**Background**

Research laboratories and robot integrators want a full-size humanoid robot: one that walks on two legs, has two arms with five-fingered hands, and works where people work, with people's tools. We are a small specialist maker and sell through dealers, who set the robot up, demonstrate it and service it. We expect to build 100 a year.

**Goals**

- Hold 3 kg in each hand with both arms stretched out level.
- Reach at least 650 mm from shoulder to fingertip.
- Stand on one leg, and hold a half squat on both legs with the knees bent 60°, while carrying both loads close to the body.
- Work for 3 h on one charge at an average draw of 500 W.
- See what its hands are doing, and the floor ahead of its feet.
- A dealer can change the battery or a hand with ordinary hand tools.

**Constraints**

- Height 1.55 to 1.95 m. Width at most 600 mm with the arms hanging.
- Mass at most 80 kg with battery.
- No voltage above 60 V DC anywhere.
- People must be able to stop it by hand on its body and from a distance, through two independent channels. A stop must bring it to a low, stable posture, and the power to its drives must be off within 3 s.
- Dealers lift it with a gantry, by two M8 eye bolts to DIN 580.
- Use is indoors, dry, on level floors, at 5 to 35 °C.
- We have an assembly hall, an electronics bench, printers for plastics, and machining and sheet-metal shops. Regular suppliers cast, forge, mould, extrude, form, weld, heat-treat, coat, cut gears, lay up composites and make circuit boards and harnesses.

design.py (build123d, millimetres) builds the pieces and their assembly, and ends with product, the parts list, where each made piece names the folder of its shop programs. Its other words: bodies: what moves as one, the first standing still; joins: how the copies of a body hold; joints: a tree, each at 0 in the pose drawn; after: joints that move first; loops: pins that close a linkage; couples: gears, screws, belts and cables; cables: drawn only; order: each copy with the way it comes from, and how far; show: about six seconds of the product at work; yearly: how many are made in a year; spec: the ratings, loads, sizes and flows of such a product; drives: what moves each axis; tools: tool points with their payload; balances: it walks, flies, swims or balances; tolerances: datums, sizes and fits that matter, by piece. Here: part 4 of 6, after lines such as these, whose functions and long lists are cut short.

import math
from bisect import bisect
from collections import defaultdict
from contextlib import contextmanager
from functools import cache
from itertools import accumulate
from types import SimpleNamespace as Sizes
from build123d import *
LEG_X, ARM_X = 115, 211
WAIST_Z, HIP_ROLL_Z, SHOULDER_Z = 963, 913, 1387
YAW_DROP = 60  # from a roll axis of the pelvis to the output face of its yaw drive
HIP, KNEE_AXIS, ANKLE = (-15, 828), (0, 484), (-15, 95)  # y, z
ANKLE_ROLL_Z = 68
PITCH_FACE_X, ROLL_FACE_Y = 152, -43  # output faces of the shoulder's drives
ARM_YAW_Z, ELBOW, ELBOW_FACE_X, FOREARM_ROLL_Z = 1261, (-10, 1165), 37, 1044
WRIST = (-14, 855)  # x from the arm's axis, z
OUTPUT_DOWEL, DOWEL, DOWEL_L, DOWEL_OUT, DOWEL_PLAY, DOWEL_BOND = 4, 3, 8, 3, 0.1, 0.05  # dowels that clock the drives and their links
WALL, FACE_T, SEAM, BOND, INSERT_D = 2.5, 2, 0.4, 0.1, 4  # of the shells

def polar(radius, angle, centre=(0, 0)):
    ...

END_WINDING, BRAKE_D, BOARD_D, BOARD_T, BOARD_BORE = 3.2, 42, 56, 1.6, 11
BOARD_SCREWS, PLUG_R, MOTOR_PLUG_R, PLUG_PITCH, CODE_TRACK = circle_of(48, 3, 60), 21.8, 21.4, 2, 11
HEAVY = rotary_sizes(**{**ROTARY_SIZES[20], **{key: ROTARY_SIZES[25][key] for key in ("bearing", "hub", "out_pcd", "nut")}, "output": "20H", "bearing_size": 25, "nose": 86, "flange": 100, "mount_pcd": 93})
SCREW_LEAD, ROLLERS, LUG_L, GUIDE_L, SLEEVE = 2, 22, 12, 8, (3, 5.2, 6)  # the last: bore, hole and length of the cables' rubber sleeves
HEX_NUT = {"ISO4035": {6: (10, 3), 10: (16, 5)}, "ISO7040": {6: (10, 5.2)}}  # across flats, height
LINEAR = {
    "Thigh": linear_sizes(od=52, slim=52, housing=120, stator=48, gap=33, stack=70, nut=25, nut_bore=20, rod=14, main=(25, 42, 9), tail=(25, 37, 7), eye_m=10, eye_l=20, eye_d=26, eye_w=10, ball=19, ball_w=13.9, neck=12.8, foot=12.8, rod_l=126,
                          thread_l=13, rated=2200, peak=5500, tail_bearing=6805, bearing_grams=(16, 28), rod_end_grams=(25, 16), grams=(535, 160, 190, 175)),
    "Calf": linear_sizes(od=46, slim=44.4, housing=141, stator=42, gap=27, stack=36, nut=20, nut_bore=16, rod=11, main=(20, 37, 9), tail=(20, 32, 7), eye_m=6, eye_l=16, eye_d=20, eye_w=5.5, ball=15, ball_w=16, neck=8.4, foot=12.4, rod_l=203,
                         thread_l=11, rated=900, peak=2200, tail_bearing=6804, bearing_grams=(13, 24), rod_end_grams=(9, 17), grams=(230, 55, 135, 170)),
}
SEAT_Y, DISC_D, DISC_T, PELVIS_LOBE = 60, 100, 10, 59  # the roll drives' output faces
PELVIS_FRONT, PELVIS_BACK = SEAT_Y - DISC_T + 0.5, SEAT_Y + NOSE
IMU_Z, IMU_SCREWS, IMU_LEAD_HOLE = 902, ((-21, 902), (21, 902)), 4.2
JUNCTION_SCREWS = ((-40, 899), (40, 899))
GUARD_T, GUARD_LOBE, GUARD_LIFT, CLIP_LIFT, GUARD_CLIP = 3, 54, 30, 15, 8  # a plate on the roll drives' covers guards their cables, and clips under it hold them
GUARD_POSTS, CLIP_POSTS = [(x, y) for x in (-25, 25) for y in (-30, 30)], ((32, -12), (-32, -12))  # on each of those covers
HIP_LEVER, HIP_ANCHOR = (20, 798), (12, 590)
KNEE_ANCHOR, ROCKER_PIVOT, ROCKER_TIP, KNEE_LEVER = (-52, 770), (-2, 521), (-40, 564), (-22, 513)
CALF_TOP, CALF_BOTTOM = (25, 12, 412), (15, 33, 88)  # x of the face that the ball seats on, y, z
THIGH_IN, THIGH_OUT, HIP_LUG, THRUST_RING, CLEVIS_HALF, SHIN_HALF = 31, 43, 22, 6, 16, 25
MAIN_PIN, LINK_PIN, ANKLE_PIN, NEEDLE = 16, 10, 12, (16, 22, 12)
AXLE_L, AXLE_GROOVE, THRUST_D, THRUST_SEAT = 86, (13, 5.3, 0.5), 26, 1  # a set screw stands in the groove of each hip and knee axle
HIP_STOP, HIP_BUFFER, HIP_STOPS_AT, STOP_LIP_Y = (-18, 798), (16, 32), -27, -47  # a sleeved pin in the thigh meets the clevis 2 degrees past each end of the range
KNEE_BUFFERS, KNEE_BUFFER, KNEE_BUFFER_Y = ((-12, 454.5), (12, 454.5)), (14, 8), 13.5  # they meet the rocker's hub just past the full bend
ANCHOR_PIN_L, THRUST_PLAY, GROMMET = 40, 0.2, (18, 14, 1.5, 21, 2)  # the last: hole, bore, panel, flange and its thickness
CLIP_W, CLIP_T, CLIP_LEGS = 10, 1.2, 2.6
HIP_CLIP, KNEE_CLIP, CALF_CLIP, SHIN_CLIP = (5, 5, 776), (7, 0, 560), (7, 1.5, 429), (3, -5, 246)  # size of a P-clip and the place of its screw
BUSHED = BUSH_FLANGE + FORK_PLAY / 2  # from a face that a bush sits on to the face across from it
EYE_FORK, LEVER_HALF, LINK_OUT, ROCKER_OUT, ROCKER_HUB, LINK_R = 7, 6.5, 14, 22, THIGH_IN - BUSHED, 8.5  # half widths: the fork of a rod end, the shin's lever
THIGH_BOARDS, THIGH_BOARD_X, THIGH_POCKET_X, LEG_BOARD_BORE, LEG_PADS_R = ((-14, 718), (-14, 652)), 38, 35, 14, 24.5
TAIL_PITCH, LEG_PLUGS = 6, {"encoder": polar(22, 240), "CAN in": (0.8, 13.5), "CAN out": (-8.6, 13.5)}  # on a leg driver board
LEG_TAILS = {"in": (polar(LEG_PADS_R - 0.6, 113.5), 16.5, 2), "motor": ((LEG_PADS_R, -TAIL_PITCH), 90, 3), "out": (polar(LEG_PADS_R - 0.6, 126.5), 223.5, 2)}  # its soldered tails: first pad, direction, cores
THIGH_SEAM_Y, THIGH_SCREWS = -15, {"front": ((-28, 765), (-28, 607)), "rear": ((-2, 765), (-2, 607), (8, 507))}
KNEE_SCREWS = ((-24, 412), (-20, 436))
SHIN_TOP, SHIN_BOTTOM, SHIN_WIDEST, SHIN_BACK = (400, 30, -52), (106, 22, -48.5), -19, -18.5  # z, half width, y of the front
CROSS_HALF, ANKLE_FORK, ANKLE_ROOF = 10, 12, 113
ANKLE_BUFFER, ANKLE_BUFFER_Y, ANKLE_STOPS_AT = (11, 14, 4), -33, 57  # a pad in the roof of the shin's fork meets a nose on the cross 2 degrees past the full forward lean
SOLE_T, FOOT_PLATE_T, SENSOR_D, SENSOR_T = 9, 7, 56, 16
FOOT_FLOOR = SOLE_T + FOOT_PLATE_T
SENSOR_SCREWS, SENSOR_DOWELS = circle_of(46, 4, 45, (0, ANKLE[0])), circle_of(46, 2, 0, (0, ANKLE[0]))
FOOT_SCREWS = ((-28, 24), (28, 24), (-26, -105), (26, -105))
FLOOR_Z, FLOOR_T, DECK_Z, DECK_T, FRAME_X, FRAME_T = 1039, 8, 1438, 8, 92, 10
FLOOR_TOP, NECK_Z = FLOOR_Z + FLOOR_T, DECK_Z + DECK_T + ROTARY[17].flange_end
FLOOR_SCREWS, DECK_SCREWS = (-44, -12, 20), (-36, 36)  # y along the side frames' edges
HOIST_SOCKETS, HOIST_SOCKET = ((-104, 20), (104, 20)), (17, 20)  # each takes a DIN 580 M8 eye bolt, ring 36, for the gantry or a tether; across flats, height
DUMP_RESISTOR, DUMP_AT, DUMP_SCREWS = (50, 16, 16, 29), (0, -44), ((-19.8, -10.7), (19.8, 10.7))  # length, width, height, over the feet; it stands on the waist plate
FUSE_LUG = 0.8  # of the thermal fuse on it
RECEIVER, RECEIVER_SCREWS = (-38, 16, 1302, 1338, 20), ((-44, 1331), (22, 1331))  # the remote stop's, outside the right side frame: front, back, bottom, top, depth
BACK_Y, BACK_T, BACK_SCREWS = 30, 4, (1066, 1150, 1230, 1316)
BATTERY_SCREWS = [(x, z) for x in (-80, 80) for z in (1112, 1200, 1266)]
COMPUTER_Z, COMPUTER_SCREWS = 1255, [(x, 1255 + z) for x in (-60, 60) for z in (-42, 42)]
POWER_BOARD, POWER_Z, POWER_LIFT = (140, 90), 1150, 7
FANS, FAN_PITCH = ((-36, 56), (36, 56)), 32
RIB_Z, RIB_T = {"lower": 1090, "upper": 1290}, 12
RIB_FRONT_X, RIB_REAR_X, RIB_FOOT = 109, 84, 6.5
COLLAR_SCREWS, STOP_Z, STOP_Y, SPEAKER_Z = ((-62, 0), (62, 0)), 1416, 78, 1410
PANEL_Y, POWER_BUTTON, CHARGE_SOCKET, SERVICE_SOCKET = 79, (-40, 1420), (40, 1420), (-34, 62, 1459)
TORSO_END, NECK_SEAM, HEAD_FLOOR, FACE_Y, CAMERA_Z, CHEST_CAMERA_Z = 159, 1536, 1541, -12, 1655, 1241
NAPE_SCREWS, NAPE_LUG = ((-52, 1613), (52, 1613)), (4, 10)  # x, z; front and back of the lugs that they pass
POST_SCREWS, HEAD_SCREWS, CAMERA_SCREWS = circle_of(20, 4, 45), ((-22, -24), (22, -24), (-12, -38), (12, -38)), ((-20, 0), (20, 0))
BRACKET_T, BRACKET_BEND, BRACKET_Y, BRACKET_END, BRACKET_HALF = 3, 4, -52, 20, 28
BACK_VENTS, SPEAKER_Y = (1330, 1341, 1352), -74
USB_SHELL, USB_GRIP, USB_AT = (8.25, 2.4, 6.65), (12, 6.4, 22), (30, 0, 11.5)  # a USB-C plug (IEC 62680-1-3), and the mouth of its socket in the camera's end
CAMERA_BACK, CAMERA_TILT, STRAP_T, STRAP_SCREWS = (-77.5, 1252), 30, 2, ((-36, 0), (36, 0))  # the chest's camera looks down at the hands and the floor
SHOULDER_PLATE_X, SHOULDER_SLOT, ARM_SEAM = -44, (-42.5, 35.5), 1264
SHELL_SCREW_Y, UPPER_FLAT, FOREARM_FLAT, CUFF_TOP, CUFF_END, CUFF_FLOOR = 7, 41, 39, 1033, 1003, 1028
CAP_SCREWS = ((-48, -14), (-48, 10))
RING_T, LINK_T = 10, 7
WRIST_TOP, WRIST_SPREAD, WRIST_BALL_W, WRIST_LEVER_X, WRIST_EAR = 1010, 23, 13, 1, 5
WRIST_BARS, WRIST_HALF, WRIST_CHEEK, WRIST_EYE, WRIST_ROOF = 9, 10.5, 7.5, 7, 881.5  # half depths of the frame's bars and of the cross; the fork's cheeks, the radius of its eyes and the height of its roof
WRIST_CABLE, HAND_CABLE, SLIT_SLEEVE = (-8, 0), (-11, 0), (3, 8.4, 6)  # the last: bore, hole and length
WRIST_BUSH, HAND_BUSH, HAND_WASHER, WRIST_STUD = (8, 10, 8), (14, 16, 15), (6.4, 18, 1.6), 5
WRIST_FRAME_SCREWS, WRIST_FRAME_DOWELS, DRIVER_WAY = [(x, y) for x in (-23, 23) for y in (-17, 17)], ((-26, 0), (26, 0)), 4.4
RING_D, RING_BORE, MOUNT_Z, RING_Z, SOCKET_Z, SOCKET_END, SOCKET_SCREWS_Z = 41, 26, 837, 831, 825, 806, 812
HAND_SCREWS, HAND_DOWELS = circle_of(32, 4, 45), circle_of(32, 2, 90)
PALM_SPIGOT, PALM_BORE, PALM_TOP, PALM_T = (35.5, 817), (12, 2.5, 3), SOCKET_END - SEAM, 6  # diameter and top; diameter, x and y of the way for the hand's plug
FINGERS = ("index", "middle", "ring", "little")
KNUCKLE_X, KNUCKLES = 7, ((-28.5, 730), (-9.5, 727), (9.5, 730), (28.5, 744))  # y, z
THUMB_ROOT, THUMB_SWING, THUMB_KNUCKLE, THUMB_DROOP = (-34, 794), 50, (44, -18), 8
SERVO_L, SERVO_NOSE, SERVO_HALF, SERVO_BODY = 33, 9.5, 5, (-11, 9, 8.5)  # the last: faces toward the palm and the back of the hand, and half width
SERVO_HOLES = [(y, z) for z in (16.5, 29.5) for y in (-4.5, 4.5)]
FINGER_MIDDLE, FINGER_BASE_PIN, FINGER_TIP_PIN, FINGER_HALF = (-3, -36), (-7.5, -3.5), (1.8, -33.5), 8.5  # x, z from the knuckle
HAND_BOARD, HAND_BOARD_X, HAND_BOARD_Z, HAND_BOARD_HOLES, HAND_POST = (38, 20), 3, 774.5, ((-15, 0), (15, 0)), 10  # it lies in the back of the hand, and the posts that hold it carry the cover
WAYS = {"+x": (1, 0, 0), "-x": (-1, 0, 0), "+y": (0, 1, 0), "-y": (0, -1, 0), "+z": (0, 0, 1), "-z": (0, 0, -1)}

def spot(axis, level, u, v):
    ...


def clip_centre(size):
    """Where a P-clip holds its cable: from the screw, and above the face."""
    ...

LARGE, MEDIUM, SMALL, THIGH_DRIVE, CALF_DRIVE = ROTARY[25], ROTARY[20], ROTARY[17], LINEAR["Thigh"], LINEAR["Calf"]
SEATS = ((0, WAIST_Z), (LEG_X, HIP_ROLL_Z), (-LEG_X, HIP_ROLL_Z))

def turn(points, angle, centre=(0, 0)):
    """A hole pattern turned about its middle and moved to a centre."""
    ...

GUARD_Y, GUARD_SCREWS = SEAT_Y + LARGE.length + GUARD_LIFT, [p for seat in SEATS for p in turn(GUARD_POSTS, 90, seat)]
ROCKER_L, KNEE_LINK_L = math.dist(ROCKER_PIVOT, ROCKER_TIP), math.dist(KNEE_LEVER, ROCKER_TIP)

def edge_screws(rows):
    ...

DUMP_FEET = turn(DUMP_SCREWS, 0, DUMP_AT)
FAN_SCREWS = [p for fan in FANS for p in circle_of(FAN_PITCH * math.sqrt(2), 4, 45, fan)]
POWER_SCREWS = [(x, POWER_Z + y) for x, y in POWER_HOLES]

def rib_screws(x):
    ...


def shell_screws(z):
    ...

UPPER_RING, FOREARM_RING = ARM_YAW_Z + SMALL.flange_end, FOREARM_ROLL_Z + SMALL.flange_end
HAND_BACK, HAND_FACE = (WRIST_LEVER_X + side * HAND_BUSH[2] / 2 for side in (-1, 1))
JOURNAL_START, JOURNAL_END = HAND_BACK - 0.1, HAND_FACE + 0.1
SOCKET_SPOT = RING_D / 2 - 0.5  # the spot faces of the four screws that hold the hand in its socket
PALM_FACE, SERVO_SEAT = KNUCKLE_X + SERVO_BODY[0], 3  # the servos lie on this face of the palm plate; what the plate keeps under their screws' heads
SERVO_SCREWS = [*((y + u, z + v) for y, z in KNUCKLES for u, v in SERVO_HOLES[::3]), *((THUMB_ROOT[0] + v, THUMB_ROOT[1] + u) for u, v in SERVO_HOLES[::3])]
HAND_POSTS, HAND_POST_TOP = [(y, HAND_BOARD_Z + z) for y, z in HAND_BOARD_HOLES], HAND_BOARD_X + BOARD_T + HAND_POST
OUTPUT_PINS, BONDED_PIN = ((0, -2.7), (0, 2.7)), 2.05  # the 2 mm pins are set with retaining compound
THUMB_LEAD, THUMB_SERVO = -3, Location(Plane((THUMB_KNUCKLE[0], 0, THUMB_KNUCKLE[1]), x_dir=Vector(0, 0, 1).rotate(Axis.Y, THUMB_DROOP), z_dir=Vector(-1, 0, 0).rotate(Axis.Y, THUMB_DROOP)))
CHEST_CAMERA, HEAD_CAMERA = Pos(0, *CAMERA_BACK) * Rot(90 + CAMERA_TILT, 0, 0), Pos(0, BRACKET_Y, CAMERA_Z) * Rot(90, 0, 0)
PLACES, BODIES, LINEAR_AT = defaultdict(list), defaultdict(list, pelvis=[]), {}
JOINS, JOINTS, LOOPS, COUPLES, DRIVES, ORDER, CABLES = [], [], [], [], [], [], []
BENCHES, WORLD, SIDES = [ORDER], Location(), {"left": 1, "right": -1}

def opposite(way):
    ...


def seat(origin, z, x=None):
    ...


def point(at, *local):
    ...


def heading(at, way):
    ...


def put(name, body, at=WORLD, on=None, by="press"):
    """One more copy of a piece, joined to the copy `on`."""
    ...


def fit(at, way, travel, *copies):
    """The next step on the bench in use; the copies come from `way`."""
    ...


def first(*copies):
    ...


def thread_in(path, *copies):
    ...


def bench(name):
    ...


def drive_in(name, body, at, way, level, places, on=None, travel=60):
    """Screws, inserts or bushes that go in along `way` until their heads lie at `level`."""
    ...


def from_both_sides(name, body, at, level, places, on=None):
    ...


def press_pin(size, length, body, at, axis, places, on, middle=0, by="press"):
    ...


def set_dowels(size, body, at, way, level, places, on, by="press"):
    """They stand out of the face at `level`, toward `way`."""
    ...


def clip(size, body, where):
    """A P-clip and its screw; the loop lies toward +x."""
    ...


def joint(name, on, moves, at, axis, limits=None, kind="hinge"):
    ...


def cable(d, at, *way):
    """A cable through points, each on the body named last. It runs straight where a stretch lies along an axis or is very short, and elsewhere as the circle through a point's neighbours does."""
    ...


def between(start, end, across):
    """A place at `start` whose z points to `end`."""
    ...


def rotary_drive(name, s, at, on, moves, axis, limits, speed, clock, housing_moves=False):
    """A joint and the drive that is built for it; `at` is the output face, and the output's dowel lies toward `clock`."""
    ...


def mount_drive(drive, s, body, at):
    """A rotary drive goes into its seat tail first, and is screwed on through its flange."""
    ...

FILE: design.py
def linear_drive(name, kind, on, start, to, end, swings="hinge", across="+x", leads=None, rod_for=None):
    """A roller screw drive from a pin of the body `on` to a pin of the body `to`, with its balls' spigots toward `across`, and its leads there or toward `leads`; gives the unit, its stator and its rotor."""
    s, at, tip = LINEAR[kind], between(start, end, across), math.dist(start, end)
    case, rod, rotor = name + " case", name + " rod", name + " rotor"
    LINEAR_AT[name] = tail = at * Rot(0, 0, 90 * round(heading(at.inverse(), leads or across)[1]))

    def bearing(which, level, shaft=None, bore=None):
        return put(f"{kind} {which} bearing inner ring", rotor, at * Pos(0, 0, level), shaft), put(f"{kind} {which} bearing outer ring", case, at * Pos(0, 0, level), bore)

    with bench(name + " screw") as screw:
        nut, plunger = put(f"{kind} roller nut", rotor, at), put(f"{rod_for or kind} roller rod", rod, at * Pos(0, 0, tip - s.eye_l))
        first(nut, plunger)
        magnet = fit(at, "-z", 100, put(f"{kind} rotor", rotor, at, nut, "glue"))
        plug = fit(at, "-z", 15, put(f"{kind} magnet plug", rotor, at, nut, "glue"))
        fit(at, "-z", 15, put("Encoder magnet", rotor, at * Pos(0, 0, s.rear + 3), plug, "glue"))
    with bench(name + " rear cap") as rear:
        cap = first(put(f"{kind} rear cap", case, tail))
        fit(at, "-z", 15, put("Cable sleeve", case, tail * Pos(*s.encoder_lead, s.eye_l + 5), cap, "glue"), put("Motor lead sleeve", case, tail * Pos(*s.motor_lead, s.rear - SLEEVE[2]), cap, "glue"))
        fit(at, "+z", 10, put(f"{kind} encoder board", case, tail))
        drive_in("Screw M2x5", case, tail, "-z", s.rear + 1.2, s.board_screws)
    with bench(name + " front cap") as front:
        cap = first(put(f"{kind} front cap", case, at))
        fit(at, "+z", 20, put(f"{kind} guide bush", case, at * Pos(0, 0, s.end - GUIDE_L), cap, "glue"))
    ends = []
    for which, body, eye_at, pin, centre in (("rear", case, at, on, start), ("front", rod, at * Pos(0, 0, tip) * Rot(180, 0, 0), to, end)):
        with bench(f"{name} {which} end") as whole:
            first(put(f"{kind} rod end", body, eye_at), put(f"{kind} rod end ball", pin, seat(centre, "+z", opposite(across))))
            fit(eye_at, "+z", 25, put(f"Jam nut M{s.eye_m}", body, eye_at * Pos(0, 0, s.eye_l - HEX_NUT["ISO4035"][s.eye_m][1])))
        ends.append(whole)
    with bench(name) as drive:
        housing = first(put(f"{kind} drive housing", case, at))
        bracket = put(f"{kind} bearing bracket", case, tail, housing, "glue")
        stator = fit(at, "-z", 110, put(f"{kind} stator", case, at * Pos(0, 0, s.stack_face), housing, "glue"))
        fit(at, "+z", 25, *bearing("main", s.front - 2 - s.main[2]))
        fit(at, "-z", tip, screw)
        fit(at, "+z", tip - s.front, put(f"{kind} lock nut", rotor, at))
        fit(at, "-z", 30, *bearing("tail", s.rear + 7, nut, bracket))
        fit(at, "-z", 30, bracket)
        fit(at, "-z", 15, rear)
        drive_in("Screw M3x10", case, at, "+z", s.rear - 3, s.lugs)
        fit(at, "+z", tip - s.front, front)
        drive_in("Screw M3x10", case, at, "-z", s.front + 3, s.lugs)
        fit(at, "-z", 30, ends[0])
        fit(at, "+z", 30, ends[1])
    push_rod(name, on, start, to, end, swings)
    joint(rotor, case, rotor, start, heading(at, "+z"))
    COUPLES.append({"follows": rotor, "drive": name + " stroke", "ratio": 360 / SCREW_LEAD, "between": [nut, plunger], "unit": True})
    return drive, [stator, magnet]


def push_rod(name, on, start, to, end, swings):
    along = heading(between(start, end, "+x"), "+z")
    joint(name + " swing", on, name + " case", start, (1, 0, 0) if swings == "hinge" else along, kind=swings)
    joint(name + " stroke", name + " case", name + " rod", start, along, kind="slide")
    LOOPS.append({"between": [name + " rod", to], "at": list(end), "axis": [1, 0, 0], **({"type": "ball"} if swings == "ball" else {})})


def driven(name, by, rated, peak, speed, **more):
    DRIVES.append({"joint": name, "by": by, "rated": rated, "peak": peak, "speed": speed, **more})


def roll_and_yaw(name, centre, up, roll_axis, roll_limits, yaw_axis, yaw_limits, speeds, link):
    """A roll drive in the pelvis, its cradle, and the yaw drive that this carries."""
    cradle, x, z = name + " cradle", *centre
    roll_at, yaw_at = seat((x, SEAT_Y, z), "-y", "+z" if up > 0 else "-z"), seat((x, 0, z + up * YAW_DROP), "+z" if up > 0 else "-z", "+y")
    fit(WORLD, "+y", 40, rotary_drive(name + " roll", LARGE, roll_at, "pelvis", cradle, roll_axis, roll_limits, speeds[0], "-z" if up > 0 else "+z"))
    drive_in("Screw M4x16", "pelvis", roll_at, "+z", -LARGE.flange_end, LARGE.mounts)
    for post in CLIP_POSTS[:1 + (up > 0)]:  # the waist's second clip holds the legs' supply
        drive_in("Clip post", "pelvis", roll_at, "+z", -LARGE.length, [post], travel=20)
        clip(GUARD_CLIP, "pelvis", roll_at * seat((*post, -LARGE.length - CLIP_LIFT), "-z", "+y"))
    drive_in("Guard post", "pelvis", roll_at, "+z", -LARGE.length, GUARD_POSTS, travel=20)
    fit(WORLD, "-y", 40, put("Yaw cradle", cradle, Pos(x, 0, z) * Rot(0, 90 + up * 90, 0)))
    drive_in("Screw M5x16", cradle, WORLD, "+y", SEAT_Y - DISC_T, turn(LARGE.outputs, 0, centre), travel=120)
    mount_drive(rotary_drive(name + " yaw", HEAVY, yaw_at, cradle, link, yaw_axis, yaw_limits, speeds[1], "+x"), HEAVY, cradle, yaw_at)


def fit_foot(side, at):
    foot, ankle = side + " foot", side + " ankle"
    with bench(ankle) as bushed_cross:
        cross = first(put("Ankle cross", ankle, at))
        drive_in("Flanged bush 12", ankle, at, "+y", ANKLE[0] - ANKLE_FORK, [(0, ANKLE_ROLL_Z)], cross)
        drive_in("Flanged bush 12", ankle, at, "-y", ANKLE[0] + ANKLE_FORK, [(0, ANKLE_ROLL_Z)], cross)
    with bench(foot + " cover") as shoe:
        cover = first(put(f"{side.title()} foot cover", foot, at))
        drive_in("Insert M3", foot, at, "+z", FOOT_FLOOR, FOOT_SCREWS, cover)
    with bench(foot + " sensor") as pinned_sensor:
        sensor = first(put("Foot force sensor", foot, at))
        for way, level in (("-z", FOOT_FLOOR), ("+z", FOOT_FLOOR + SENSOR_T)):
            set_dowels(DOWEL, foot, at, way, level, SENSOR_DOWELS, sensor)
    with bench(foot) as whole:
        plate = first(put("Foot plate", foot, at))
        fit(at, "+z", 30, pinned_sensor)
        drive_in("Screw M4x10", foot, at, "+z", SOLE_T + 4.2, SENSOR_SCREWS)
        bracket = fit(at, "+z", 30, put("Ankle bracket", foot, at))
        drive_in("Screw M4x16", foot, at, "-z", FOOT_FLOOR + SENSOR_T + 8, SENSOR_SCREWS, travel=80)
        fit(at, "+z", 60, bushed_cross)
        press_pin(ANKLE_PIN, 40, foot, at, "y", [(0, ANKLE_ROLL_Z)], bracket, ANKLE[0])
        fit(at, "+z", 110, shoe)
        drive_in("Screw M3x8", foot, at, "+z", SOLE_T + 3.2, FOOT_SCREWS)
        fit(at, "-z", 20, put("Sole", foot, at, plate, "glue"))
    return whole, cross


def fit_leg(side, hand):
    at = Pos(hand * LEG_X, 0, 0)
    hip, thigh, shin, ankle, foot, rocker, link = (f"{side} {body}" for body in ("hip", "thigh", "shin", "ankle", "foot", "knee rocker", "knee link"))
    rocker_at, link_at = (between(point(at, 0, *start), point(at, 0, *ROCKER_TIP), "+x") for start in (ROCKER_PIVOT, KNEE_LEVER))

    def thrust_rings(body, axis, inside, on):
        for way in ("+x", "-x"):
            fit(at, way, 15, put("Thrust ring", body, at * seat((WAYS[way][0] * inside, *axis), way), on, "glue"))

    def main_pin(body, axis):
        """It slides in, and a set screw enters its groove and locks it."""
        fit(at, "+x" if hand > 0 else "-x", AXLE_L + 30, put("Leg axle", body, at * seat((0, *axis), "+x")))
        drive_in("Set screw M5x8", body, at, "-y", axis[0] + AXLE_GROOVE[0] / 2 + 8, [(0, axis[1])])

    def inner_bushes(size, body, where, level, place, on):
        for way, name in ((1, "-x"), (-1, "+x")):
            fit(where, name, 9, put(f"Flanged bush {size}", body, where * seat((way * level, *place), name), on))

    roll_and_yaw(hip, (hand * LEG_X, HIP_ROLL_Z), -1, (0, -hand, 0), [-20, 40], (0, 0, hand), [-45, 45], (200, 200), hip)
    clevis = fit(at, "-z", 30, put("Hip clevis", hip, at))
    drive_in("Screw M4x10", hip, at, "+z", HIP_ROLL_Z - YAW_DROP - 4, turn(HEAVY.outputs, 90), travel=90)
    thrust_rings(hip, HIP, CLEVIS_HALF, clevis)
    joint(hip + " pitch", hip, thigh, point(at, 0, *HIP), (-1, 0, 0), [-25, 100])
    joint(side + " knee", thigh, shin, point(at, 0, *KNEE_AXIS), (1, 0, 0), [0, 145])
    joint(ankle + " pitch", shin, ankle, point(at, 0, *ANKLE), (-1, 0, 0), [-20, ANKLE_STOPS_AT - 2])
    joint(ankle + " roll", ankle, foot, point(at, 0, ANKLE[0], ANKLE_ROLL_Z), (0, hand, 0), [-30, 30])
    joint(rocker, thigh, rocker, point(rocker_at), (1, 0, 0))
    joint(link, shin, link, point(link_at), (1, 0, 0))
    LOOPS.append({"between": [link, rocker], "at": point(at, 0, *ROCKER_TIP), "axis": [1, 0, 0]})
    hip_drive, hip_motor = linear_drive(hip + " drive", "Thigh", thigh, point(at, 0, *HIP_ANCHOR), hip, point(at, 0, *HIP_LEVER))
    knee_drive, knee_motor = linear_drive(side + " knee drive", "Thigh", thigh, point(at, 0, *KNEE_ANCHOR), link, point(at, 0, *ROCKER_TIP), across="-x", rod_for="Knee")
    half = LINEAR["Calf"].ball_w / 2
    calves = {way: linear_drive(f"{side} {which} calf drive", "Calf", shin, point(at, way * (CALF_TOP[0] + half), *CALF_TOP[1:]), foot, point(at, way * (CALF_BOTTOM[0] + half), *CALF_BOTTOM[1:]), "ball",
                                "-x" if way > 0 else "+x", leads="-y")
              for which, way in (("outer", hand), ("inner", -hand))}
    driven(hip + " pitch", hip_motor, 90, 220, 250)
    driven(side + " knee", knee_motor, 70, 170, 300)
    driven(ankle + " pitch", calves[1][1], 80, 200, 250, **{"with": ankle + " roll"})
    driven(ankle + " roll", calves[-1][1], 35, 88, 250, **{"with": ankle + " pitch"})

    whole_foot, cross = fit_foot(side, at)
    with bench(rocker) as bushed_rocker:
        arm = first(put("Knee rocker", rocker, rocker_at))
        from_both_sides("Flanged bush 10", rocker, rocker_at, ROCKER_HUB, [(0, 0)], arm)
        inner_bushes(LINK_PIN, rocker, rocker_at, LINK_OUT + BUSHED, (0, ROCKER_L), arm)
    with bench(side + " knee linkage") as linkage:
        first(bushed_rocker)
        fork = fit(at, "-y", 60, put("Knee link", link, link_at))
        fit(at, "+z", 40, knee_drive)
        press_pin(LINK_PIN, 45, link, at, "x", [ROCKER_TIP], fork)
    with bench(side + " lower leg") as lower_leg:
        bone = first(put("Shin", shin, at))
        thrust_rings(shin, KNEE_AXIS, SHIN_HALF, bone)
        fit(at, "+y", 20, *(put("Knee buffer", shin, at * seat((x, KNEE_BUFFER_Y, z), "-y"), bone, "glue") for x, z in KNEE_BUFFERS))
        fit(at, "-z", 40, put("Ankle buffer", shin, at * Pos(0, ANKLE_BUFFER_Y, ANKLE_ROOF), bone, "glue"))
        from_both_sides("Flanged bush 10", shin, at, LEVER_HALF, [KNEE_LEVER], bone)
        inner_bushes(ANKLE_PIN, shin, at, CROSS_HALF + BUSHED, ANKLE, bone)
        clip(SHIN_CLIP[0], shin, at * seat((SHIN_CLIP[1], SHIN_BACK, SHIN_CLIP[2]), "+y", "+x"))
        for way in ("+x", "-x"):
            clip(CALF_CLIP[0], shin, at * seat((WAYS[way][0] * SHIN_HALF, *CALF_CLIP[1:]), way, "-y"))
        fit(at, "-z", 50, whole_foot)
        press_pin(ANKLE_PIN, 60, ankle, at, "x", [ANKLE], cross)
        for way, (calf, _) in calves.items():
            fit(at, "+x" if way > 0 else "-x", 60, calf)
        for body, (face, *centre), length in ((shin, CALF_TOP, 90), (foot, CALF_BOTTOM, 70)):  # one bolt clamps both balls
            drive_in(f"Screw M6x{length}", body, at, "-x" if hand < 0 else "+x", -hand * (face + 2 * half), [centre], travel=length + 5)
            drive_in("Nut M6", body, at, "-x" if hand > 0 else "+x", hand * (face + 2 * half), [centre], travel=15)
        fit(at, "+z", 60, linkage)
        press_pin(LINK_PIN, 28, link, at, "x", [KNEE_LEVER], fork)
    with bench(side + " leg") as leg:
        frame = first(put("Thigh frame", thigh, at))
        sleeve = fit(at, "-y", 50, put("Hip buffer", thigh, at * seat((-HIP_BUFFER[1] / 2, *HIP_STOP), "+x")))
        JOINS.append([sleeve, press_pin(LINK_PIN, 85, thigh, at, "x", [HIP_STOP], frame), "press"])
        for axis, inside in ((HIP, HIP_LUG), (KNEE_AXIS, THIGH_IN)):
            for way in ("+x", "-x"):
                fit(at, way, 40, put("Needle bearing", thigh, at * seat((inside * WAYS[way][0], *axis), way), frame))
        for way in ("+x", "-x"):
            level = WAYS[way][0] * THIGH_BOARD_X
            fit(at, way, 20, put("Grommet", thigh, at * seat((WAYS[way][0] * (THIGH_IN + GROMMET[2]), *THIGH_BOARDS[level > 0]), way), frame, "snap"))
            fit(at, way, 20, *(put("Leg driver board", thigh, at * seat((level, *centre), way, "+y")) for centre in THIGH_BOARDS))
        from_both_sides("Button screw M3x8", thigh, at, THIGH_BOARD_X + BOARD_T, [p for centre in THIGH_BOARDS for p in turn(BOARD_SCREWS, 0, centre)])
        fit(at, "-y", 150, lower_leg)
        main_pin(shin, KNEE_AXIS)
        fit(at, "+y", 90, hip_drive)
        press_pin(LINK_PIN, 85, thigh, at, "x", [ROCKER_PIVOT], frame)
        press_pin(LINK_PIN, ANCHOR_PIN_L, thigh, at, "x", [KNEE_ANCHOR, HIP_ANCHOR], frame)
        for way in ("+x", "-x"):
            clip(HIP_CLIP[0], thigh, at * seat((WAYS[way][0] * THIGH_OUT, *HIP_CLIP[1:]), way, "+y"))
            clip(KNEE_CLIP[0], thigh, at * seat((WAYS[way][0] * THIGH_OUT, *KNEE_CLIP[1:]), way, "-y"))
    fit(at, "-z", 90, leg)
    main_pin(hip, HIP)
    press_pin(LINK_PIN, 32, hip, at, "x", [HIP_LEVER], clevis)


def fit_leg_shells(side, hand):
    at = Pos(hand * LEG_X, 0, 0)
    for which, way in (("front", "-y"), ("rear", "+y")):
        fit(at, way, 120, put(f"{side.title()} thigh {which}", side + " thigh", at))
        from_both_sides("Button screw M3x8", side + " thigh", at, THIGH_OUT + WALL, THIGH_SCREWS[which])
    fit(at, "-y", 90, put("Knee cover", side + " shin", at))
    from_both_sides("Button screw M3x8", side + " shin", at, SHIN_HALF + WALL, KNEE_SCREWS)


def knuckle_servo(case_body, case_at, moves, output_at):
    pair = put("Finger servo", case_body, case_at), put("Finger servo output", moves, output_at)
    first(*pair)
    return list(pair)


def digit(name, on, at, tip_piece, limits):
    """A servo at the knuckle turns the base; a crossed link curls the tip."""
    base, tip, link, axis = name + " base", name + " tip", name + " link", heading(at, "+y")
    root, end = (Vector(x, 0, z) for x, z in (FINGER_BASE_PIN, FINGER_TIP_PIN))
    with bench(name) as whole:
        servo = knuckle_servo(on, at, base, at)
        fit(at, "-x", 20, put("Finger link", link, at * Location(Plane(root, x_dir=end - root, z_dir=(0, 1, 0)))))
        press_pin(2, 10, on, at, "y", [FINGER_BASE_PIN], servo[0], by="glue")
        last = fit(at, "-z", 30, put(tip_piece, tip, at))
        press_pin(2, 10, tip, at, "y", [FINGER_TIP_PIN], last, by="glue")
        bone = fit(at, "+x", 30, put("Finger base", base, at))
        press_pin(2, 16, base, at, "y", [*OUTPUT_PINS, FINGER_MIDDLE], bone, by="glue")
    joint(name, on, base, point(at), axis, limits)
    joint(tip, base, tip, point(at, FINGER_MIDDLE[0], 0, FINGER_MIDDLE[1]), axis)
    joint(link, on, link, point(at, *root), axis)
    LOOPS.append({"between": [link, tip], "at": point(at, *end), "axis": axis})
    driven(name, servo, 0.6, 1.2, 150)
    return whole

def fit_hand(side, hand):
    arm, facing = Pos(hand * ARM_X, 0, 0), Rot(0, 0, 90 - hand * 90)
    at, palm, thumb = arm * facing, side + " hand", side + " thumb"
    outward, inward = ("+x", "-x") if hand > 0 else ("-x", "+x")
    root = (hand * (ARM_X + KNUCKLE_X), *THUMB_ROOT)
    thumb_at, swing_at = Pos(root) * Rot(0, 0, hand * (THUMB_SWING - 90) - 90), seat(root, "+y", outward)
    with bench(thumb + " root") as whole_thumb:
        servo = knuckle_servo(palm, swing_at, thumb + " ball", thumb_at * Rot(90, 0, 0))
        ball = fit(thumb_at, "+x", 40, put("Thumb base", thumb + " ball", thumb_at))
        press_pin(2, 16, thumb + " ball", thumb_at, "z", OUTPUT_PINS, ball, by="glue")
        joint(thumb + " swing", palm, thumb + " ball", root, (0, 0, -hand), [-10, THUMB_SWING])
        driven(thumb + " swing", servo, 0.6, 1.2, 150)
        bend_at = thumb_at * THUMB_SERVO
        fit(bend_at, "-z", 50, digit(thumb, thumb + " ball", bend_at, "Thumb tip", [0, 50]))
        drive_in("Screw M2x5", thumb + " ball", bend_at, "+x", SERVO_BODY[0] - SERVO_SEAT + 1, SERVO_HOLES[:2])
    with bench(palm + " socket") as coupling:
        socket = first(put("Hand socket", palm, at))
        press_pin(DOWEL, 16, palm, at, "z", HAND_DOWELS, socket, SOCKET_Z + 2)
        fit(at, "+z", 20, put("Wrist ring", palm, at))
        mount = fit(at, "+z", 20, put("Hand mount", palm, at))
        drive_in("Screw M3x16", palm, at, "-z", MOUNT_Z - 3, HAND_SCREWS)
        fit(at, "+x", 25, put("Hand bush", palm, at * seat((HAND_FACE, 0, WRIST[1]), "-x"), mount))
        fit(at, "+z", 15, put("Slit sleeve", palm, at * Pos(*HAND_CABLE, RING_Z), mount))
    with bench(palm) as whole:
        plate = first(put(f"{side.title()} palm plate", palm, arm))
        for finger, (y, z) in zip(FINGERS, KNUCKLES):
            fit(at, "+x", 40, digit(f"{side} {finger} finger", palm, arm * Pos(hand * KNUCKLE_X, y, z) * facing, "Finger tip", [0, 75]))
        fit(arm, "-y", 50, whole_thumb)
        drive_in("Screw M2x6", palm, arm, outward, hand * (PALM_FACE - SERVO_SEAT), SERVO_SCREWS)
        fit(at, "+x", 30, put("Hand board", palm, at * seat((HAND_BOARD_X, 0, HAND_BOARD_Z), "+x", "+y")))
        drive_in("Hand post", palm, at, "-x", HAND_BOARD_X + BOARD_T, HAND_POSTS, travel=30)
        fit(at, "+x", 40, put(f"{side.title()} hand cover", palm, arm))
        drive_in("Button screw M3x8", palm, at, "-x", HAND_POST_TOP + WALL, HAND_POSTS)
        fit(at, "-x", 10, put("Palm pad", palm, arm * Pos(hand * (PALM_FACE - PALM_T - 1) - 1, 0, 0), plate, "glue"))
        fit(at, "+z", 20, coupling)
        for way in ("+x", "-x", "+y", "-y"):
            drive_in("Countersunk screw M3x8", palm, at, way, -sum(WAYS[way]) * SOCKET_SPOT, [(0, SOCKET_SCREWS_Z)], travel=20)
    return whole


def fit_wrist(side, hand):
    """The open forearm below the roll drive, with the hand."""
    at = Pos(hand * ARM_X, 0, 0) * Rot(0, 0, 90 - hand * 90)
    frame, wrist, palm = side + " wrist frame", side + " wrist", side + " hand"
    centre, across = point(at, WRIST[0], 0, WRIST[1]), "+y" if hand > 0 else "-y"
    joint(wrist + " pitch", frame, wrist, centre, (0, hand, 0), [-60, 54])
    joint(wrist + " yaw", wrist, palm, centre, (-1, 0, 0), [-40, 17])  # used together, the two keep within nine tenths of the ellipse through their limits, as a person's wrist does
    with bench(wrist) as bushed_cross:
        cross = first(put("Wrist cross", wrist, at))
        for way in ("+y", "-y"):
            fit(at, way, 15, put("Wrist bush", wrist, at * seat((WRIST[0], WAYS[way][1] * WRIST_HALF, WRIST[1]), opposite(way)), cross))
    with bench(frame) as whole:
        fork = first(put("Wrist frame", frame, at))
        for way, z in (("-z", 1001), ("+z", CUFF_FLOOR - SLIT_SLEEVE[2] - 4)):
            fit(at, way, 15, put("Slit sleeve", frame, at * Pos(*WRIST_CABLE, z), fork))
        set_dowels(DOWEL, frame, at, "+z", CUFF_FLOOR, WRIST_FRAME_DOWELS, fork, "glue")
        fit(at, "-z", 20, bushed_cross)
        press_pin(WRIST_BUSH[0], 35, frame, at, "y", [WRIST], fork)
        fit(at, "+x", 40, fit_hand(side, hand))
        drive_in("Hand washer", wrist, at, "-x", JOURNAL_END, [(0, WRIST[1])], travel=20)
        drive_in("Button screw M6x10", wrist, at, "-x", JOURNAL_END + HAND_WASHER[2], [(0, WRIST[1])])
        for which, way, axis, other, torque in (("front", "-y", "pitch", "yaw", (7, 15)), ("rear", "+y", "yaw", "pitch", (10, 22))):
            name, y = f"{wrist} {which} drive", WAYS[way][1] * WRIST_SPREAD
            top, bottom = ((hand * (ARM_X + WRIST_LEVER_X), y, z) for z in (WRIST_TOP, WRIST[1]))
            cylinder = [put("Wrist cylinder", name + " case", seat(top, "-z", opposite(across))), put("Wrist cylinder rod", name + " rod", seat(bottom, "+z", across))]
            fit(WORLD, way, 60, *cylinder, put("Wrist cylinder ball", frame, seat(top, "+z", way)), put("Wrist cylinder ball", palm, seat(bottom, "+z", way)))
            push_rod(name, frame, top, palm, bottom, "ball")
            driven(f"{wrist} {axis}", cylinder, *torque, 120, **{"with": f"{wrist} {other}"})
    fit(at, "-z", 20, put("Cuff", frame, at))
    drive_in("Screw M4x12", frame, at, "+z", CUFF_FLOOR + 9, turn(SMALL.outputs, 90))
    fit(at, "-z", 50, whole)
    for x, y in WRIST_FRAME_SCREWS:  # each comes from the side to its place under the cuff
        thread_in([[0, 0, -45], [hand * math.copysign(30, x), 0, 0]], put("Screw M4x16", frame, at * seat((x, y, CUFF_FLOOR - WRIST_EAR), "-z")))


def fit_arm(side, hand):
    at, outward = Pos(hand * ARM_X, 0, 0), "+x" if hand > 0 else "-x"
    shoulder, upper, biceps, forearm = (f"{side} {body}" for body in ("shoulder", "upper arm", "elbow link", "forearm"))
    pitch_at, cradle_at = seat((hand * PITCH_FACE_X, 0, SHOULDER_Z), outward, "-z"), at * Pos(0, 0, SHOULDER_Z) * Rot(0, 90 - hand * 90, 0)
    roll_at = at * seat((0, ROLL_FACE_Y, SHOULDER_Z), "-y", opposite(outward))
    yaw_at, elbow_at, wrist_at = at * seat((0, 0, ARM_YAW_Z), "-z", "+y"), at * seat((ELBOW_FACE_X, *ELBOW), "+x", "+y"), at * seat((0, 0, FOREARM_ROLL_Z), "-z", "+y")
    mount_drive(rotary_drive(shoulder + " pitch", MEDIUM, pitch_at, "torso", shoulder, (-1, 0, 0), [-60, 170], 180, "-y"), MEDIUM, "torso", pitch_at)
    fit(cradle_at, "+x", 30, put("Shoulder cradle", shoulder, cradle_at))
    drive_in("Screw M4x20", shoulder, cradle_at, "-x", SHOULDER_PLATE_X, turn(MEDIUM.outputs, 90))
    mount_drive(rotary_drive(shoulder + " roll", MEDIUM, roll_at, shoulder, upper, (0, -hand, 0), [0, 130], 180, "+x"), MEDIUM, shoulder, roll_at)
    with bench(forearm) as lower_arm:
        first(put("Forearm link", forearm, at))
        mount_drive(rotary_drive(side + " elbow", SMALL, elbow_at, biceps, forearm, (-1, 0, 0), [0, 120], 180, "+z", housing_moves=True), SMALL, forearm, elbow_at)
        mount_drive(rotary_drive(forearm + " roll", SMALL, wrist_at, forearm, side + " wrist frame", (0, 0, hand), [-90, 90], 240, outward), SMALL, forearm, wrist_at)
        fit_wrist(side, hand)
    with bench(side + " arm") as arm:
        first(put("Upper arm link", upper, at))
        mount_drive(rotary_drive(side + " arm yaw", SMALL, yaw_at, upper, biceps, (0, 0, hand), [-90, 90], 180, "+x"), SMALL, upper, yaw_at)
        fit(at, "-z", 30, put("Elbow link", biceps, at))
        drive_in("Screw M4x16", biceps, at, "+z", ARM_YAW_Z - 11, turn(SMALL.outputs, 90))
        thread_in([[-5, 0, 0], [0, -200, 0]], lower_arm)
        drive_in("Screw M4x8", biceps, at, "-x", ELBOW_FACE_X + LINK_T - 4, turn(SMALL.outputs, 0, ELBOW))
        close_limb(forearm, at, ("Elbow cover", "Forearm rear"), FOREARM_FLAT, FOREARM_RING + RING_T / 2)
        close_limb(biceps, at, ("Biceps front", "Biceps rear"), ELBOW_FACE_X + LINK_T, ARM_YAW_Z - 5.5)
    fit(at, "-y", 150, arm)
    drive_in("Screw M4x8", upper, at, "+y", ROLL_FACE_Y - LINK_T + 4, turn(MEDIUM.outputs, 90, (0, SHOULDER_Z)))
    fit(at, "+z", 130, put(f"{side.title()} shoulder cap", shoulder, at * Pos(0, 0, SHOULDER_Z)))
    drive_in("Screw M3x10", shoulder, at, "-z", SHOULDER_Z + 34, [(hand * x, y) for x, y in CAP_SCREWS])
    close_limb(upper, at, (f"{side.title()} upper arm front", f"{side.title()} upper arm rear"), UPPER_FLAT, UPPER_RING + RING_T / 2)


def close_limb(body, at, shells, flat, z):
    for name, way in zip(shells, ("-y", "+y")):
        fit(at, way, 100, put(name, body, at))
    from_both_sides("Button screw M3x8", body, at, flat + WALL, shell_screws(z))


def fit_torso():
    roll_and_yaw("waist", SEATS[0], 1, (0, 1, 0), [-20, 20], (0, 0, 1), [-90, 90], (150, 180), "torso")
    with bench("torso frame") as frame:
        first(put("Waist plate", "torso"))
        fit(WORLD, "+z", 30, *(put("Side frame", "torso", Pos(hand * (FRAME_X + FRAME_T / 2), 0, 0)) for hand in (1, -1)))
        drive_in("Screw M5x16", "torso", WORLD, "+z", FLOOR_Z, edge_screws(FLOOR_SCREWS))
        for way in ("+x", "-x"):
            at = seat((WAYS[way][0] * (FRAME_X + FRAME_T), 0, SHOULDER_Z), way, "-z")
            with bench("sleeve " + way) as pinned_sleeve:
                set_dowels(DOWEL, "torso", at, "-z", 0, [MEDIUM.mount_dowel], first(put("Shoulder sleeve", "torso", at)), "glue")
            fit(at, "+z", 30, pinned_sleeve)
            drive_in("Screw M3x16", "torso", at, "+z", -FRAME_T, MEDIUM.mounts)
        fit(WORLD, "+z", 30, put("Deck", "torso"))
        drive_in("Screw M5x16", "torso", WORLD, "-z", DECK_Z + DECK_T, edge_screws(DECK_SCREWS))
        drive_in("Hoist socket", "torso", WORLD, "-z", DECK_Z + DECK_T, HOIST_SOCKETS, travel=20)
        fit(WORLD, "-x", 30, put("Stop receiver", "torso", Pos(-FRAME_X - FRAME_T, 0, 0)))
        drive_in("Screw M3x10", "torso", WORLD, "+x", -FRAME_X - FRAME_T - 3, RECEIVER_SCREWS)
    set_dowels(OUTPUT_DOWEL, "torso", WORLD, "+z", FLOOR_Z, [(-HEAVY.out_pcd / 2, 0)], fit(WORLD, "+z", 20, put("Waist spacer", "torso")))
    fit(WORLD, "+z", 30, frame)
    drive_in("Screw M4x30", "torso", WORLD, "-z", FLOOR_TOP, turn(HEAVY.outputs, 90))
    fit(WORLD, "+y", 90, put("Back plate", "torso"))
    drive_in("Screw M4x12", "torso", WORLD, "-y", BACK_Y + BACK_T, edge_screws(BACK_SCREWS))
    fit(WORLD, "+y", 60, *(put("Fan", "torso", Pos(*p, FLOOR_TOP)) for p in FANS))
    drive_in("Screw M3x16", "torso", WORLD, "-z", FLOOR_TOP + 10, FAN_SCREWS)


def fit_electrics():
    face = BACK_Y + BACK_T
    fit(WORLD, "-y", 80, put("Dump resistor", "torso", Pos(*DUMP_AT, FLOOR_TOP)))
    fit(WORLD, "+z", 20, put("Thermal fuse", "torso", Pos(*DUMP_FEET[0], FLOOR_TOP + 2.5)))
    for foot, lug in zip(DUMP_FEET, (FUSE_LUG, 0)):
        drive_in("Screw M3x10", "torso", WORLD, "-z", FLOOR_TOP + 2.5 + lug, [foot])
    fit(WORLD, "-y", 150, put("Battery", "torso"))
    drive_in("Screw M5x12", "torso", WORLD, "-y", face, BATTERY_SCREWS)
    fit(WORLD, "+y", 80, put("Computer", "torso"))
    drive_in("Screw M3x6", "torso", WORLD, "-y", face + 3, COMPUTER_SCREWS)
    drive_in("Spacer", "torso", WORLD, "-y", face, POWER_SCREWS)
    fit(WORLD, "+y", 80, put("Power board", "torso", seat((0, face + POWER_LIFT, POWER_Z), "+y", "-x")))
    drive_in("Screw M3x12", "torso", WORLD, "-y", face + POWER_LIFT + BOARD_T, POWER_SCREWS)
    fit(WORLD, "-y", 120, put("Inertial sensor", "pelvis"))
    drive_in("Screw M3x10", "pelvis", WORLD, "+y", PELVIS_FRONT - 3, IMU_SCREWS)
    fit(WORLD, "+y", 120, put("Junction box", "pelvis"))
    drive_in("Screw M3x10", "pelvis", WORLD, "-y", PELVIS_BACK + 3, JUNCTION_SCREWS)
    fit(WORLD, "+y", 30, put("Pelvis guard", "pelvis"))
    drive_in("Button screw M4x8", "pelvis", WORLD, "-y", GUARD_Y + GUARD_T, GUARD_SCREWS)


def fit_neck():
    at = seat((0, 0, NECK_Z), "+z", "+y")
    mount_drive(rotary_drive("neck yaw", SMALL, at, "torso", "head", (0, 0, 1), [-60, 60], 180, "+x"), SMALL, "torso", at)
    fit(WORLD, "+z", 20, put("Neck post", "head"))
    drive_in("Screw M4x12", "head", WORLD, "-z", NECK_Z + 7, turn(SMALL.outputs, 90), travel=100)
    with bench("collar") as whole:
        collar = first(put("Collar", "torso"))
        drive_in("Insert M3", "torso", WORLD, "+z", DECK_Z + DECK_T, COLLAR_SCREWS, collar)
        fit(WORLD, "+y", 30, put("Speaker", "torso", seat((0, SPEAKER_Y - 2, SPEAKER_Z), "+y"), collar, "glue"))
        button_at = seat((0, STOP_Y - 3, STOP_Z), "+y")
        fit(WORLD, "+y", 60, put("Stop button", "torso", button_at))
        fit(WORLD, "-y", 50, put("Stop button nut", "torso", button_at * Pos(0, 0, -9)))
        for name, place in (("Power button", spot("y", PANEL_Y, *POWER_BUTTON)), ("Charging socket", spot("y", PANEL_Y, *CHARGE_SOCKET)), ("Service socket", SERVICE_SOCKET)):
            fit(WORLD, "+y", 50, put(name, "torso", seat(place, "+y")))
            fit(WORLD, "-y", 30, put("Panel nut", "torso", seat(place, "+y") * Pos(0, 0, -6)))
    fit(WORLD, "+z", 180, whole)
    drive_in("Screw M3x12", "torso", WORLD, "+z", DECK_Z, COLLAR_SCREWS)


def fit_head():
    with bench("head") as head:
        base = first(put("Head base", "head"))
        drive_in("Insert M3", "head", WORLD, "-z", HEAD_FLOOR, HEAD_SCREWS, base, travel=80)
        fit(WORLD, "+z", 90, put("Head bracket", "head"))
        drive_in("Screw M3x6", "head", WORLD, "-z", HEAD_FLOOR + BRACKET_T, HEAD_SCREWS, travel=140)
        camera = fit(WORLD, "-y", 50, put("Depth camera", "head", HEAD_CAMERA))
        fit(HEAD_CAMERA, "+x", 15, put("Camera plug", "head", HEAD_CAMERA, camera))
        drive_in("Screw M3x6", "head", WORLD, "-y", BRACKET_Y + BRACKET_T, turn(CAMERA_SCREWS, 0, (0, CAMERA_Z)))
        fit(WORLD, "-y", 100, put("Light strip", "head", WORLD, base, "glue"))
    with bench("visor") as visor:
        hoop = first(put("Head hoop", "head"))
        drive_in("Insert M3", "head", WORLD, "-y", NAPE_LUG[0], NAPE_SCREWS, hoop)
        fit(WORLD, "-y", 100, put("Faceplate", "head", WORLD, hoop, "glue"))
    with bench("nape") as nape:
        shell = first(put("Head shell", "head"))
        fit(WORLD, "-y", 100, put("Head rib", "head", WORLD, shell, "glue"))
    fit(WORLD, "+z", 30, head)
    drive_in("Screw M3x8", "head", WORLD, "-z", HEAD_FLOOR + BRACKET_T, POST_SCREWS, travel=140)
    fit(WORLD, "-y", 130, visor)
    fit(WORLD, "+y", 100, nape)
    drive_in("Screw M3x16", "head", WORLD, "-y", NAPE_LUG[1] + RIB_FOOT, NAPE_SCREWS, travel=80)


def fit_torso_shells():
    with bench("arch") as arch:
        insert = first(put("Arch insert", "torso"))
        camera_at = CHEST_CAMERA
        drive_in("Insert M3", "torso", camera_at, "+z", 0, STRAP_SCREWS, insert)
        camera = fit(camera_at, "-z", 30, put("Depth camera", "torso", camera_at))
        thread_in([[18, 0, 0], [0, 60, 0]], put("Camera plug", "torso", camera_at, camera))
        fit(camera_at, "-z", 20, put("Camera strap", "torso", camera_at * Pos(0, 0, -STRAP_T)))
        drive_in("Screw M3x6", "torso", camera_at, "+z", -STRAP_T, [*CAMERA_SCREWS, *STRAP_SCREWS])
    with bench("chest") as chest:
        shell = first(put("Chest shell", "torso"))
        fit(WORLD, "+y", 120, arch)
        JOINS.append([insert, shell, "glue"])
        for which, z in RIB_Z.items():
            rib = fit(WORLD, "+y", 130, put(f"{which.title()} chest rib", "torso", WORLD, shell, "glue"))
            drive_in("Insert M3", "torso", WORLD, "-y", BACK_Y, [(RIB_FRONT_X, z), (-RIB_FRONT_X, z)], rib)
    with bench("back") as back:
        shell = first(put("Back cover", "torso"))
        fit(WORLD, "-y", 120, *(put(f"{which.title()} back rib", "torso", WORLD, shell, "glue") for which in RIB_Z))
    fit(WORLD, "-y", 170, chest)
    drive_in("Screw M3x8", "torso", WORLD, "-y", BACK_Y + BACK_T, rib_screws(RIB_FRONT_X))
    fit(WORLD, "+y", 130, back)
    drive_in("Screw M3x10", "torso", WORLD, "-y", BACK_Y + BACK_T + RIB_FOOT, rib_screws(RIB_REAR_X), travel=90)


def fit_robot():
    first(put("Pelvis", "pelvis"))
    for side, hand in SIDES.items():
        fit_leg(side, hand)
        fit_leg_shells(side, hand)
    fit_torso()
    fit_neck()
    for side, hand in SIDES.items():
        fit_arm(side, hand)
    fit_electrics()
    fit_torso_shells()
    fit_head()


fit_robot()


def copies(name, piece):
    return [place * piece for place in PLACES[name]]


# ---------------------------------------------------------------- cables

# Their cores have thin ETFE walls, for 150 deg C. Where one goes to a driver board, its jacket ends at the board's edge and the loose cores go on to their plugs
MAIN = 7  # 2 x 6 mm2, 40 A
CORE = 3  # 1 x 4 mm2, 30 A; four cables of this size lie side by side in the waist's bores
FEED = 4.5  # 2 x 1.5 mm2 and a CAN pair, 15 A
TRUNK = 4  # 6 x 0.35 mm2 round a CAN pair, 5 A a core
LIGHT_TRUNK = 3  # 2 x 0.5 mm2 and a CAN pair, 7.5 A
DATA = 3  # screened: five CAN pairs, USB 3, or an encoder's and a thermistor's eight cores
SINGLE = 1.8  # 1 x 0.75 mm2
BRANCH, THIN, HAIR = 2.5, 1.6, 1.2  # 2 x 0.35 mm2 or four signal cores; 4 x 0.05 mm2, 1 A; a finger servo's own flat lead of four cores
PLUG_Y, OUTLETS, OUTLET_Z, LOW_OUTLET_Z = 50, {"legs": -7, "left": -22, "right": -37, "neck": -52}, 1184, 1113  # the power board's plugs


def from_plug(x, z):
    """The start of a cable in one of the power board's plugs."""
    return "torso", (x, PLUG_Y, z), (x, PLUG_Y + 4, z)


def into_camera(at):
    return [point(at * Pos(USB_AT), USB_GRIP[2] + k, 0, 0) for k in (1, 0)]


def wire_torso():
    cable(MAIN, WORLD, "torso", (8, 13, 1318), (24, 24, 1344), (54, 58, 1338), (68, 68, 1290), (68, 78, 1224), (62, 71, 1192), (56, PLUG_Y, 1181))  # battery
    for d, (x, z), depth in ((THIN, POWER_BUTTON, 33), (LIGHT_TRUNK, CHARGE_SOCKET, 20)):
        cable(d, WORLD, "torso", (x, PANEL_Y - depth, z), (1.05 * x, 34, z - 12), (1.05 * x, 24, 1372), (0.6 * x, 8, 1346), (0.35 * x, 8, 1318))
    cable(BRANCH, WORLD, *from_plug(20, LOW_OUTLET_Z), (20, 70, 1130), (20, 72, 1170), (20, 52, 1196), (20, 48, 1207))  # computer
    for limb in ("left", "right", "neck"):  # the CAN pairs join the limbs' cables at their plugs
        cable(THIN, WORLD, "torso", (0.9 * OUTLETS[limb], 48, 1207), (0.95 * OUTLETS[limb], 53, 1195), (OUTLETS[limb], PLUG_Y, OUTLET_Z))
    cable(BRANCH, WORLD, "torso", (0, 47, STOP_Z), (12, 38, 1405), (50, 46, 1365), (73, 52, 1300), (75, 58, 1190), (71, 60, 1162), (65.5, PLUG_Y, 1153))  # stop button
    cable(BRANCH, WORLD, *from_plug(65.5, 1127), (58, 66, 1140), (44, 64, 1175), (40, 50, 1198), (40, 48, 1207))  # what the computer sees of the stop's two channels
    ends = [(way * (DUMP_RESISTOR[0] / 2 + 10), DUMP_AT[1], FLOOR_TOP + DUMP_RESISTOR[2] / 2) for way in (1, -1)]
    fuse_in, fuse_out = ((DUMP_FEET[0][0] + x, DUMP_FEET[0][1] + 1.2, FLOOR_TOP + 5) for x in (18, 5.5))
    for way, across in ((1, [(-48, -16, 1058), (-20, -26, 1062), (30, -24, 1060), (44, -34, 1056), ends[0]]), (-1, [(-58, -40, 1053), (-36, -66, 1053), (-4, -67, 1052), (3.6, -61, 1052), fuse_in])):  # the dump resistor, behind its thermal fuse
        cable(SINGLE, WORLD, *from_plug(-63, 1151.5 + 2.5 * way), (-68 + way, 66, 1138), (-70 + way, 58, 1080), (-69 + way, 40, 1054), (-66 + way, 16, 1053), *across)
    cable(SINGLE, WORLD, "torso", fuse_out, (-18, -56, 1055), (-30, -59, 1056), (-41, -52, 1055), ends[1])
    cable(DATA, WORLD, *from_plug(-30, LOW_OUTLET_Z), (-44, 70, 1116), (-88, 66, 1150), (-100, 52, 1240), (-108, 47, 1296), (-113, 30, 1313), (-113, RECEIVER[1] - 5, 1313))  # remote stop
    x, y, z = SERVICE_SOCKET
    cable(DATA, WORLD, "torso", (x, y - 20, z), (x - 10, y - 30, z), (x - 20, y - 22, z - 4), (x - 23, 52, 1440), (-56, 50, 1400), (-54, 46, 1340), (-50, 48, 1303))
    for (x, y), plug in zip(FANS, (42, 52)):
        cable(BRANCH, WORLD, "torso", (x + 19, y, FLOOR_TOP + 10), (x + 21, y + 4, 1072), (plug - 2, 62, 1102), (plug, PLUG_Y, LOW_OUTLET_Z))
    cable(BRANCH, WORLD, "torso", (-20, 48, 1303), (-20, 38, 1330), (-16, -20, 1350), (-6, -52, 1392), (0, SPEAKER_Y + 6, SPEAKER_Z))
    cable(DATA, WORLD, "torso", (40, 48, 1303), (40, 34, 1333), (38, -40, 1330), (37, -77, 1312), (40, -83, 1290), (48, -83, 1276), (60, -84, 1268), (65, -86, 1257), *into_camera(CHEST_CAMERA))
    cable(LIGHT_TRUNK, WORLD, *from_plug(OUTLETS["neck"], OUTLET_Z), (-59, 72, 1196), (-66, 68, 1240), (-62, 60, 1310), (-28, 44, 1352), (-5, 30, 1362), (0, 27, 1378))
    cable(DATA, WORLD, "torso", (-6, 48, 1303), (-6, 38, 1335), (-2, 6, 1358), (-1.5, 0, 1376), "head", (-1.5, 0, 1545), (4, -4, 1580), (46, -30, 1630), (59, -42, 1645), (63.4, -53, 1652), *into_camera(HEAD_CAMERA))
    cable(BRANCH, WORLD, *from_plug(32, LOW_OUTLET_Z), (40, 68, 1126), (57, 62, 1225), (58, 46, 1305), (32, 42, 1338), (6, 8, 1360), (1.8, 0, 1376),
          "head", (1.8, 0, 1545), (3, -10, 1557), (30, -34, 1556), (28, -55, 1554), (10, -61, 1553), (0, -73, 1553), (0, -77, 1553))  # light strip


JUNCTION_BACK, JUNCTION_Z, ROLL_BOARD_Y = PELVIS_BACK + 70, 905, SEAT_Y + LARGE.board_face
CLIP_Y = SEAT_Y + LARGE.length + CLIP_LIFT + clip_centre(GUARD_CLIP)[1]


def roll_plugs(up, aside):
    """The way to a roll drive's first bus plug, from its axis, and the way back from its second. Both run through the clip on its cover, with a turn between it and the board; the second goes on into the bore."""
    edge, (clip_r, _), lane = up * BOARD_D / 2, CLIP_POSTS[0], math.copysign(2, aside)

    def back(sense, y):
        r, start = (CLIP_Y - y) / 2, clip_r + CLIP_W / 2
        return [(sense * lane, CLIP_Y, up * (start - CLIP_W)), (sense * lane, CLIP_Y, up * start), (sense * lane, CLIP_Y - r, up * (start + r)), (sense * aside, y, up * start), (sense * aside, y, edge)]

    return back(-1, ROLL_BOARD_Y + 3.5), [*back(1, ROLL_BOARD_Y - 1)[::-1], (lane, CLIP_Y, up * 14)]


def wire_pelvis():
    step, under = CORE / 2, WAIST_Z - 28

    def waist_bores(x, out):
        """Down through the yaw drive and back through the roll drive; `out` is how far it lies from the middle, toward the outside of the first bend."""
        return ((x, -out, FLOOR_Z), "waist cradle", (x, -out, under), (x, 12, under - 12 - out), (x, 33, under - 12 - out), (x, 45 + out, under), (x, 45 + out, WAIST_Z - 12), (x, 57, WAIST_Z - out),
                "pelvis", (x, CLIP_Y - 14, WAIST_Z - out))

    def down_to_box(x, out):
        """Through the clip under the waist's roll drive, and in at the back of the junction box."""
        low, y = JUNCTION_Z + out, CLIP_Y - out
        return (x, y, WAIST_Z - 14), (x, y, low + 14 - out), (x, CLIP_Y - 14, low), (x, JUNCTION_BACK, low)

    for x in (-step, step):
        cable(CORE, WORLD, *from_plug(OUTLETS["legs"], OUTLET_Z + 3 + 2.4 * x), (x - 5, 72 + x, 1172), (x, 70, 1110), (x, 42, 1066), (x, 16, 1058), *waist_bores(x, step), *down_to_box(x, step))
    cable(DATA, WORLD, "torso", (4, 48, 1207), (4, 54, 1190), (4, 66, 1160), (4, 72, 1110), (-step, 44, 1062), (-step, 16, 1055), *waist_bores(-step, -step), *down_to_box(-step, -step))
    into, onward = roll_plugs(1, 3.5)
    at = Pos(0, 0, WAIST_Z)
    cable(LIGHT_TRUNK, at, "pelvis", (-12, JUNCTION_BACK, JUNCTION_Z - WAIST_Z), (-12, CLIP_Y - 14, JUNCTION_Z - WAIST_Z), (-12, CLIP_Y, JUNCTION_Z - WAIST_Z + 14), (-12, CLIP_Y, -10), *into)
    cable(LIGHT_TRUNK, at, "pelvis", *onward, (step, CLIP_Y - 12.5, step), "waist cradle", (step, 57, step), (step, 45 - step, -11), (step, 45 - step, -15), (step, 34.5, -24), (step, BOARD_D / 2, -24))
    cable(THIN, WORLD, "pelvis", (0, PELVIS_BACK, IMU_Z - 1.5), (0, PELVIS_FRONT, IMU_Z - 1.5))


def through(clip, way, face=THIGH_OUT, loop=1, aside=(0, 0)):
    """The two ends of a P-clip on a side of the thigh or the shin, from above; its loop lies behind its screw, or with -1 before it."""
    (size, y, z), (far, high) = clip, clip_centre(clip[0])
    return [(way * (face + high + aside[0]), y + loop * far + aside[1], z + end) for end in (5, -5)]


def leg_plug(way, board, which):
    """Where a cable meets the upper or lower driver board on a wall of the thigh."""
    u, v = (LEG_PLUGS | {name: polar((cores - 1) * TAIL_PITCH / 2, angle, start) for name, (start, angle, cores) in LEG_TAILS.items()})[which]
    return way * (THIGH_BOARD_X + 4), THIGH_BOARDS[board][0] + u, THIGH_BOARDS[board][1] + way * v
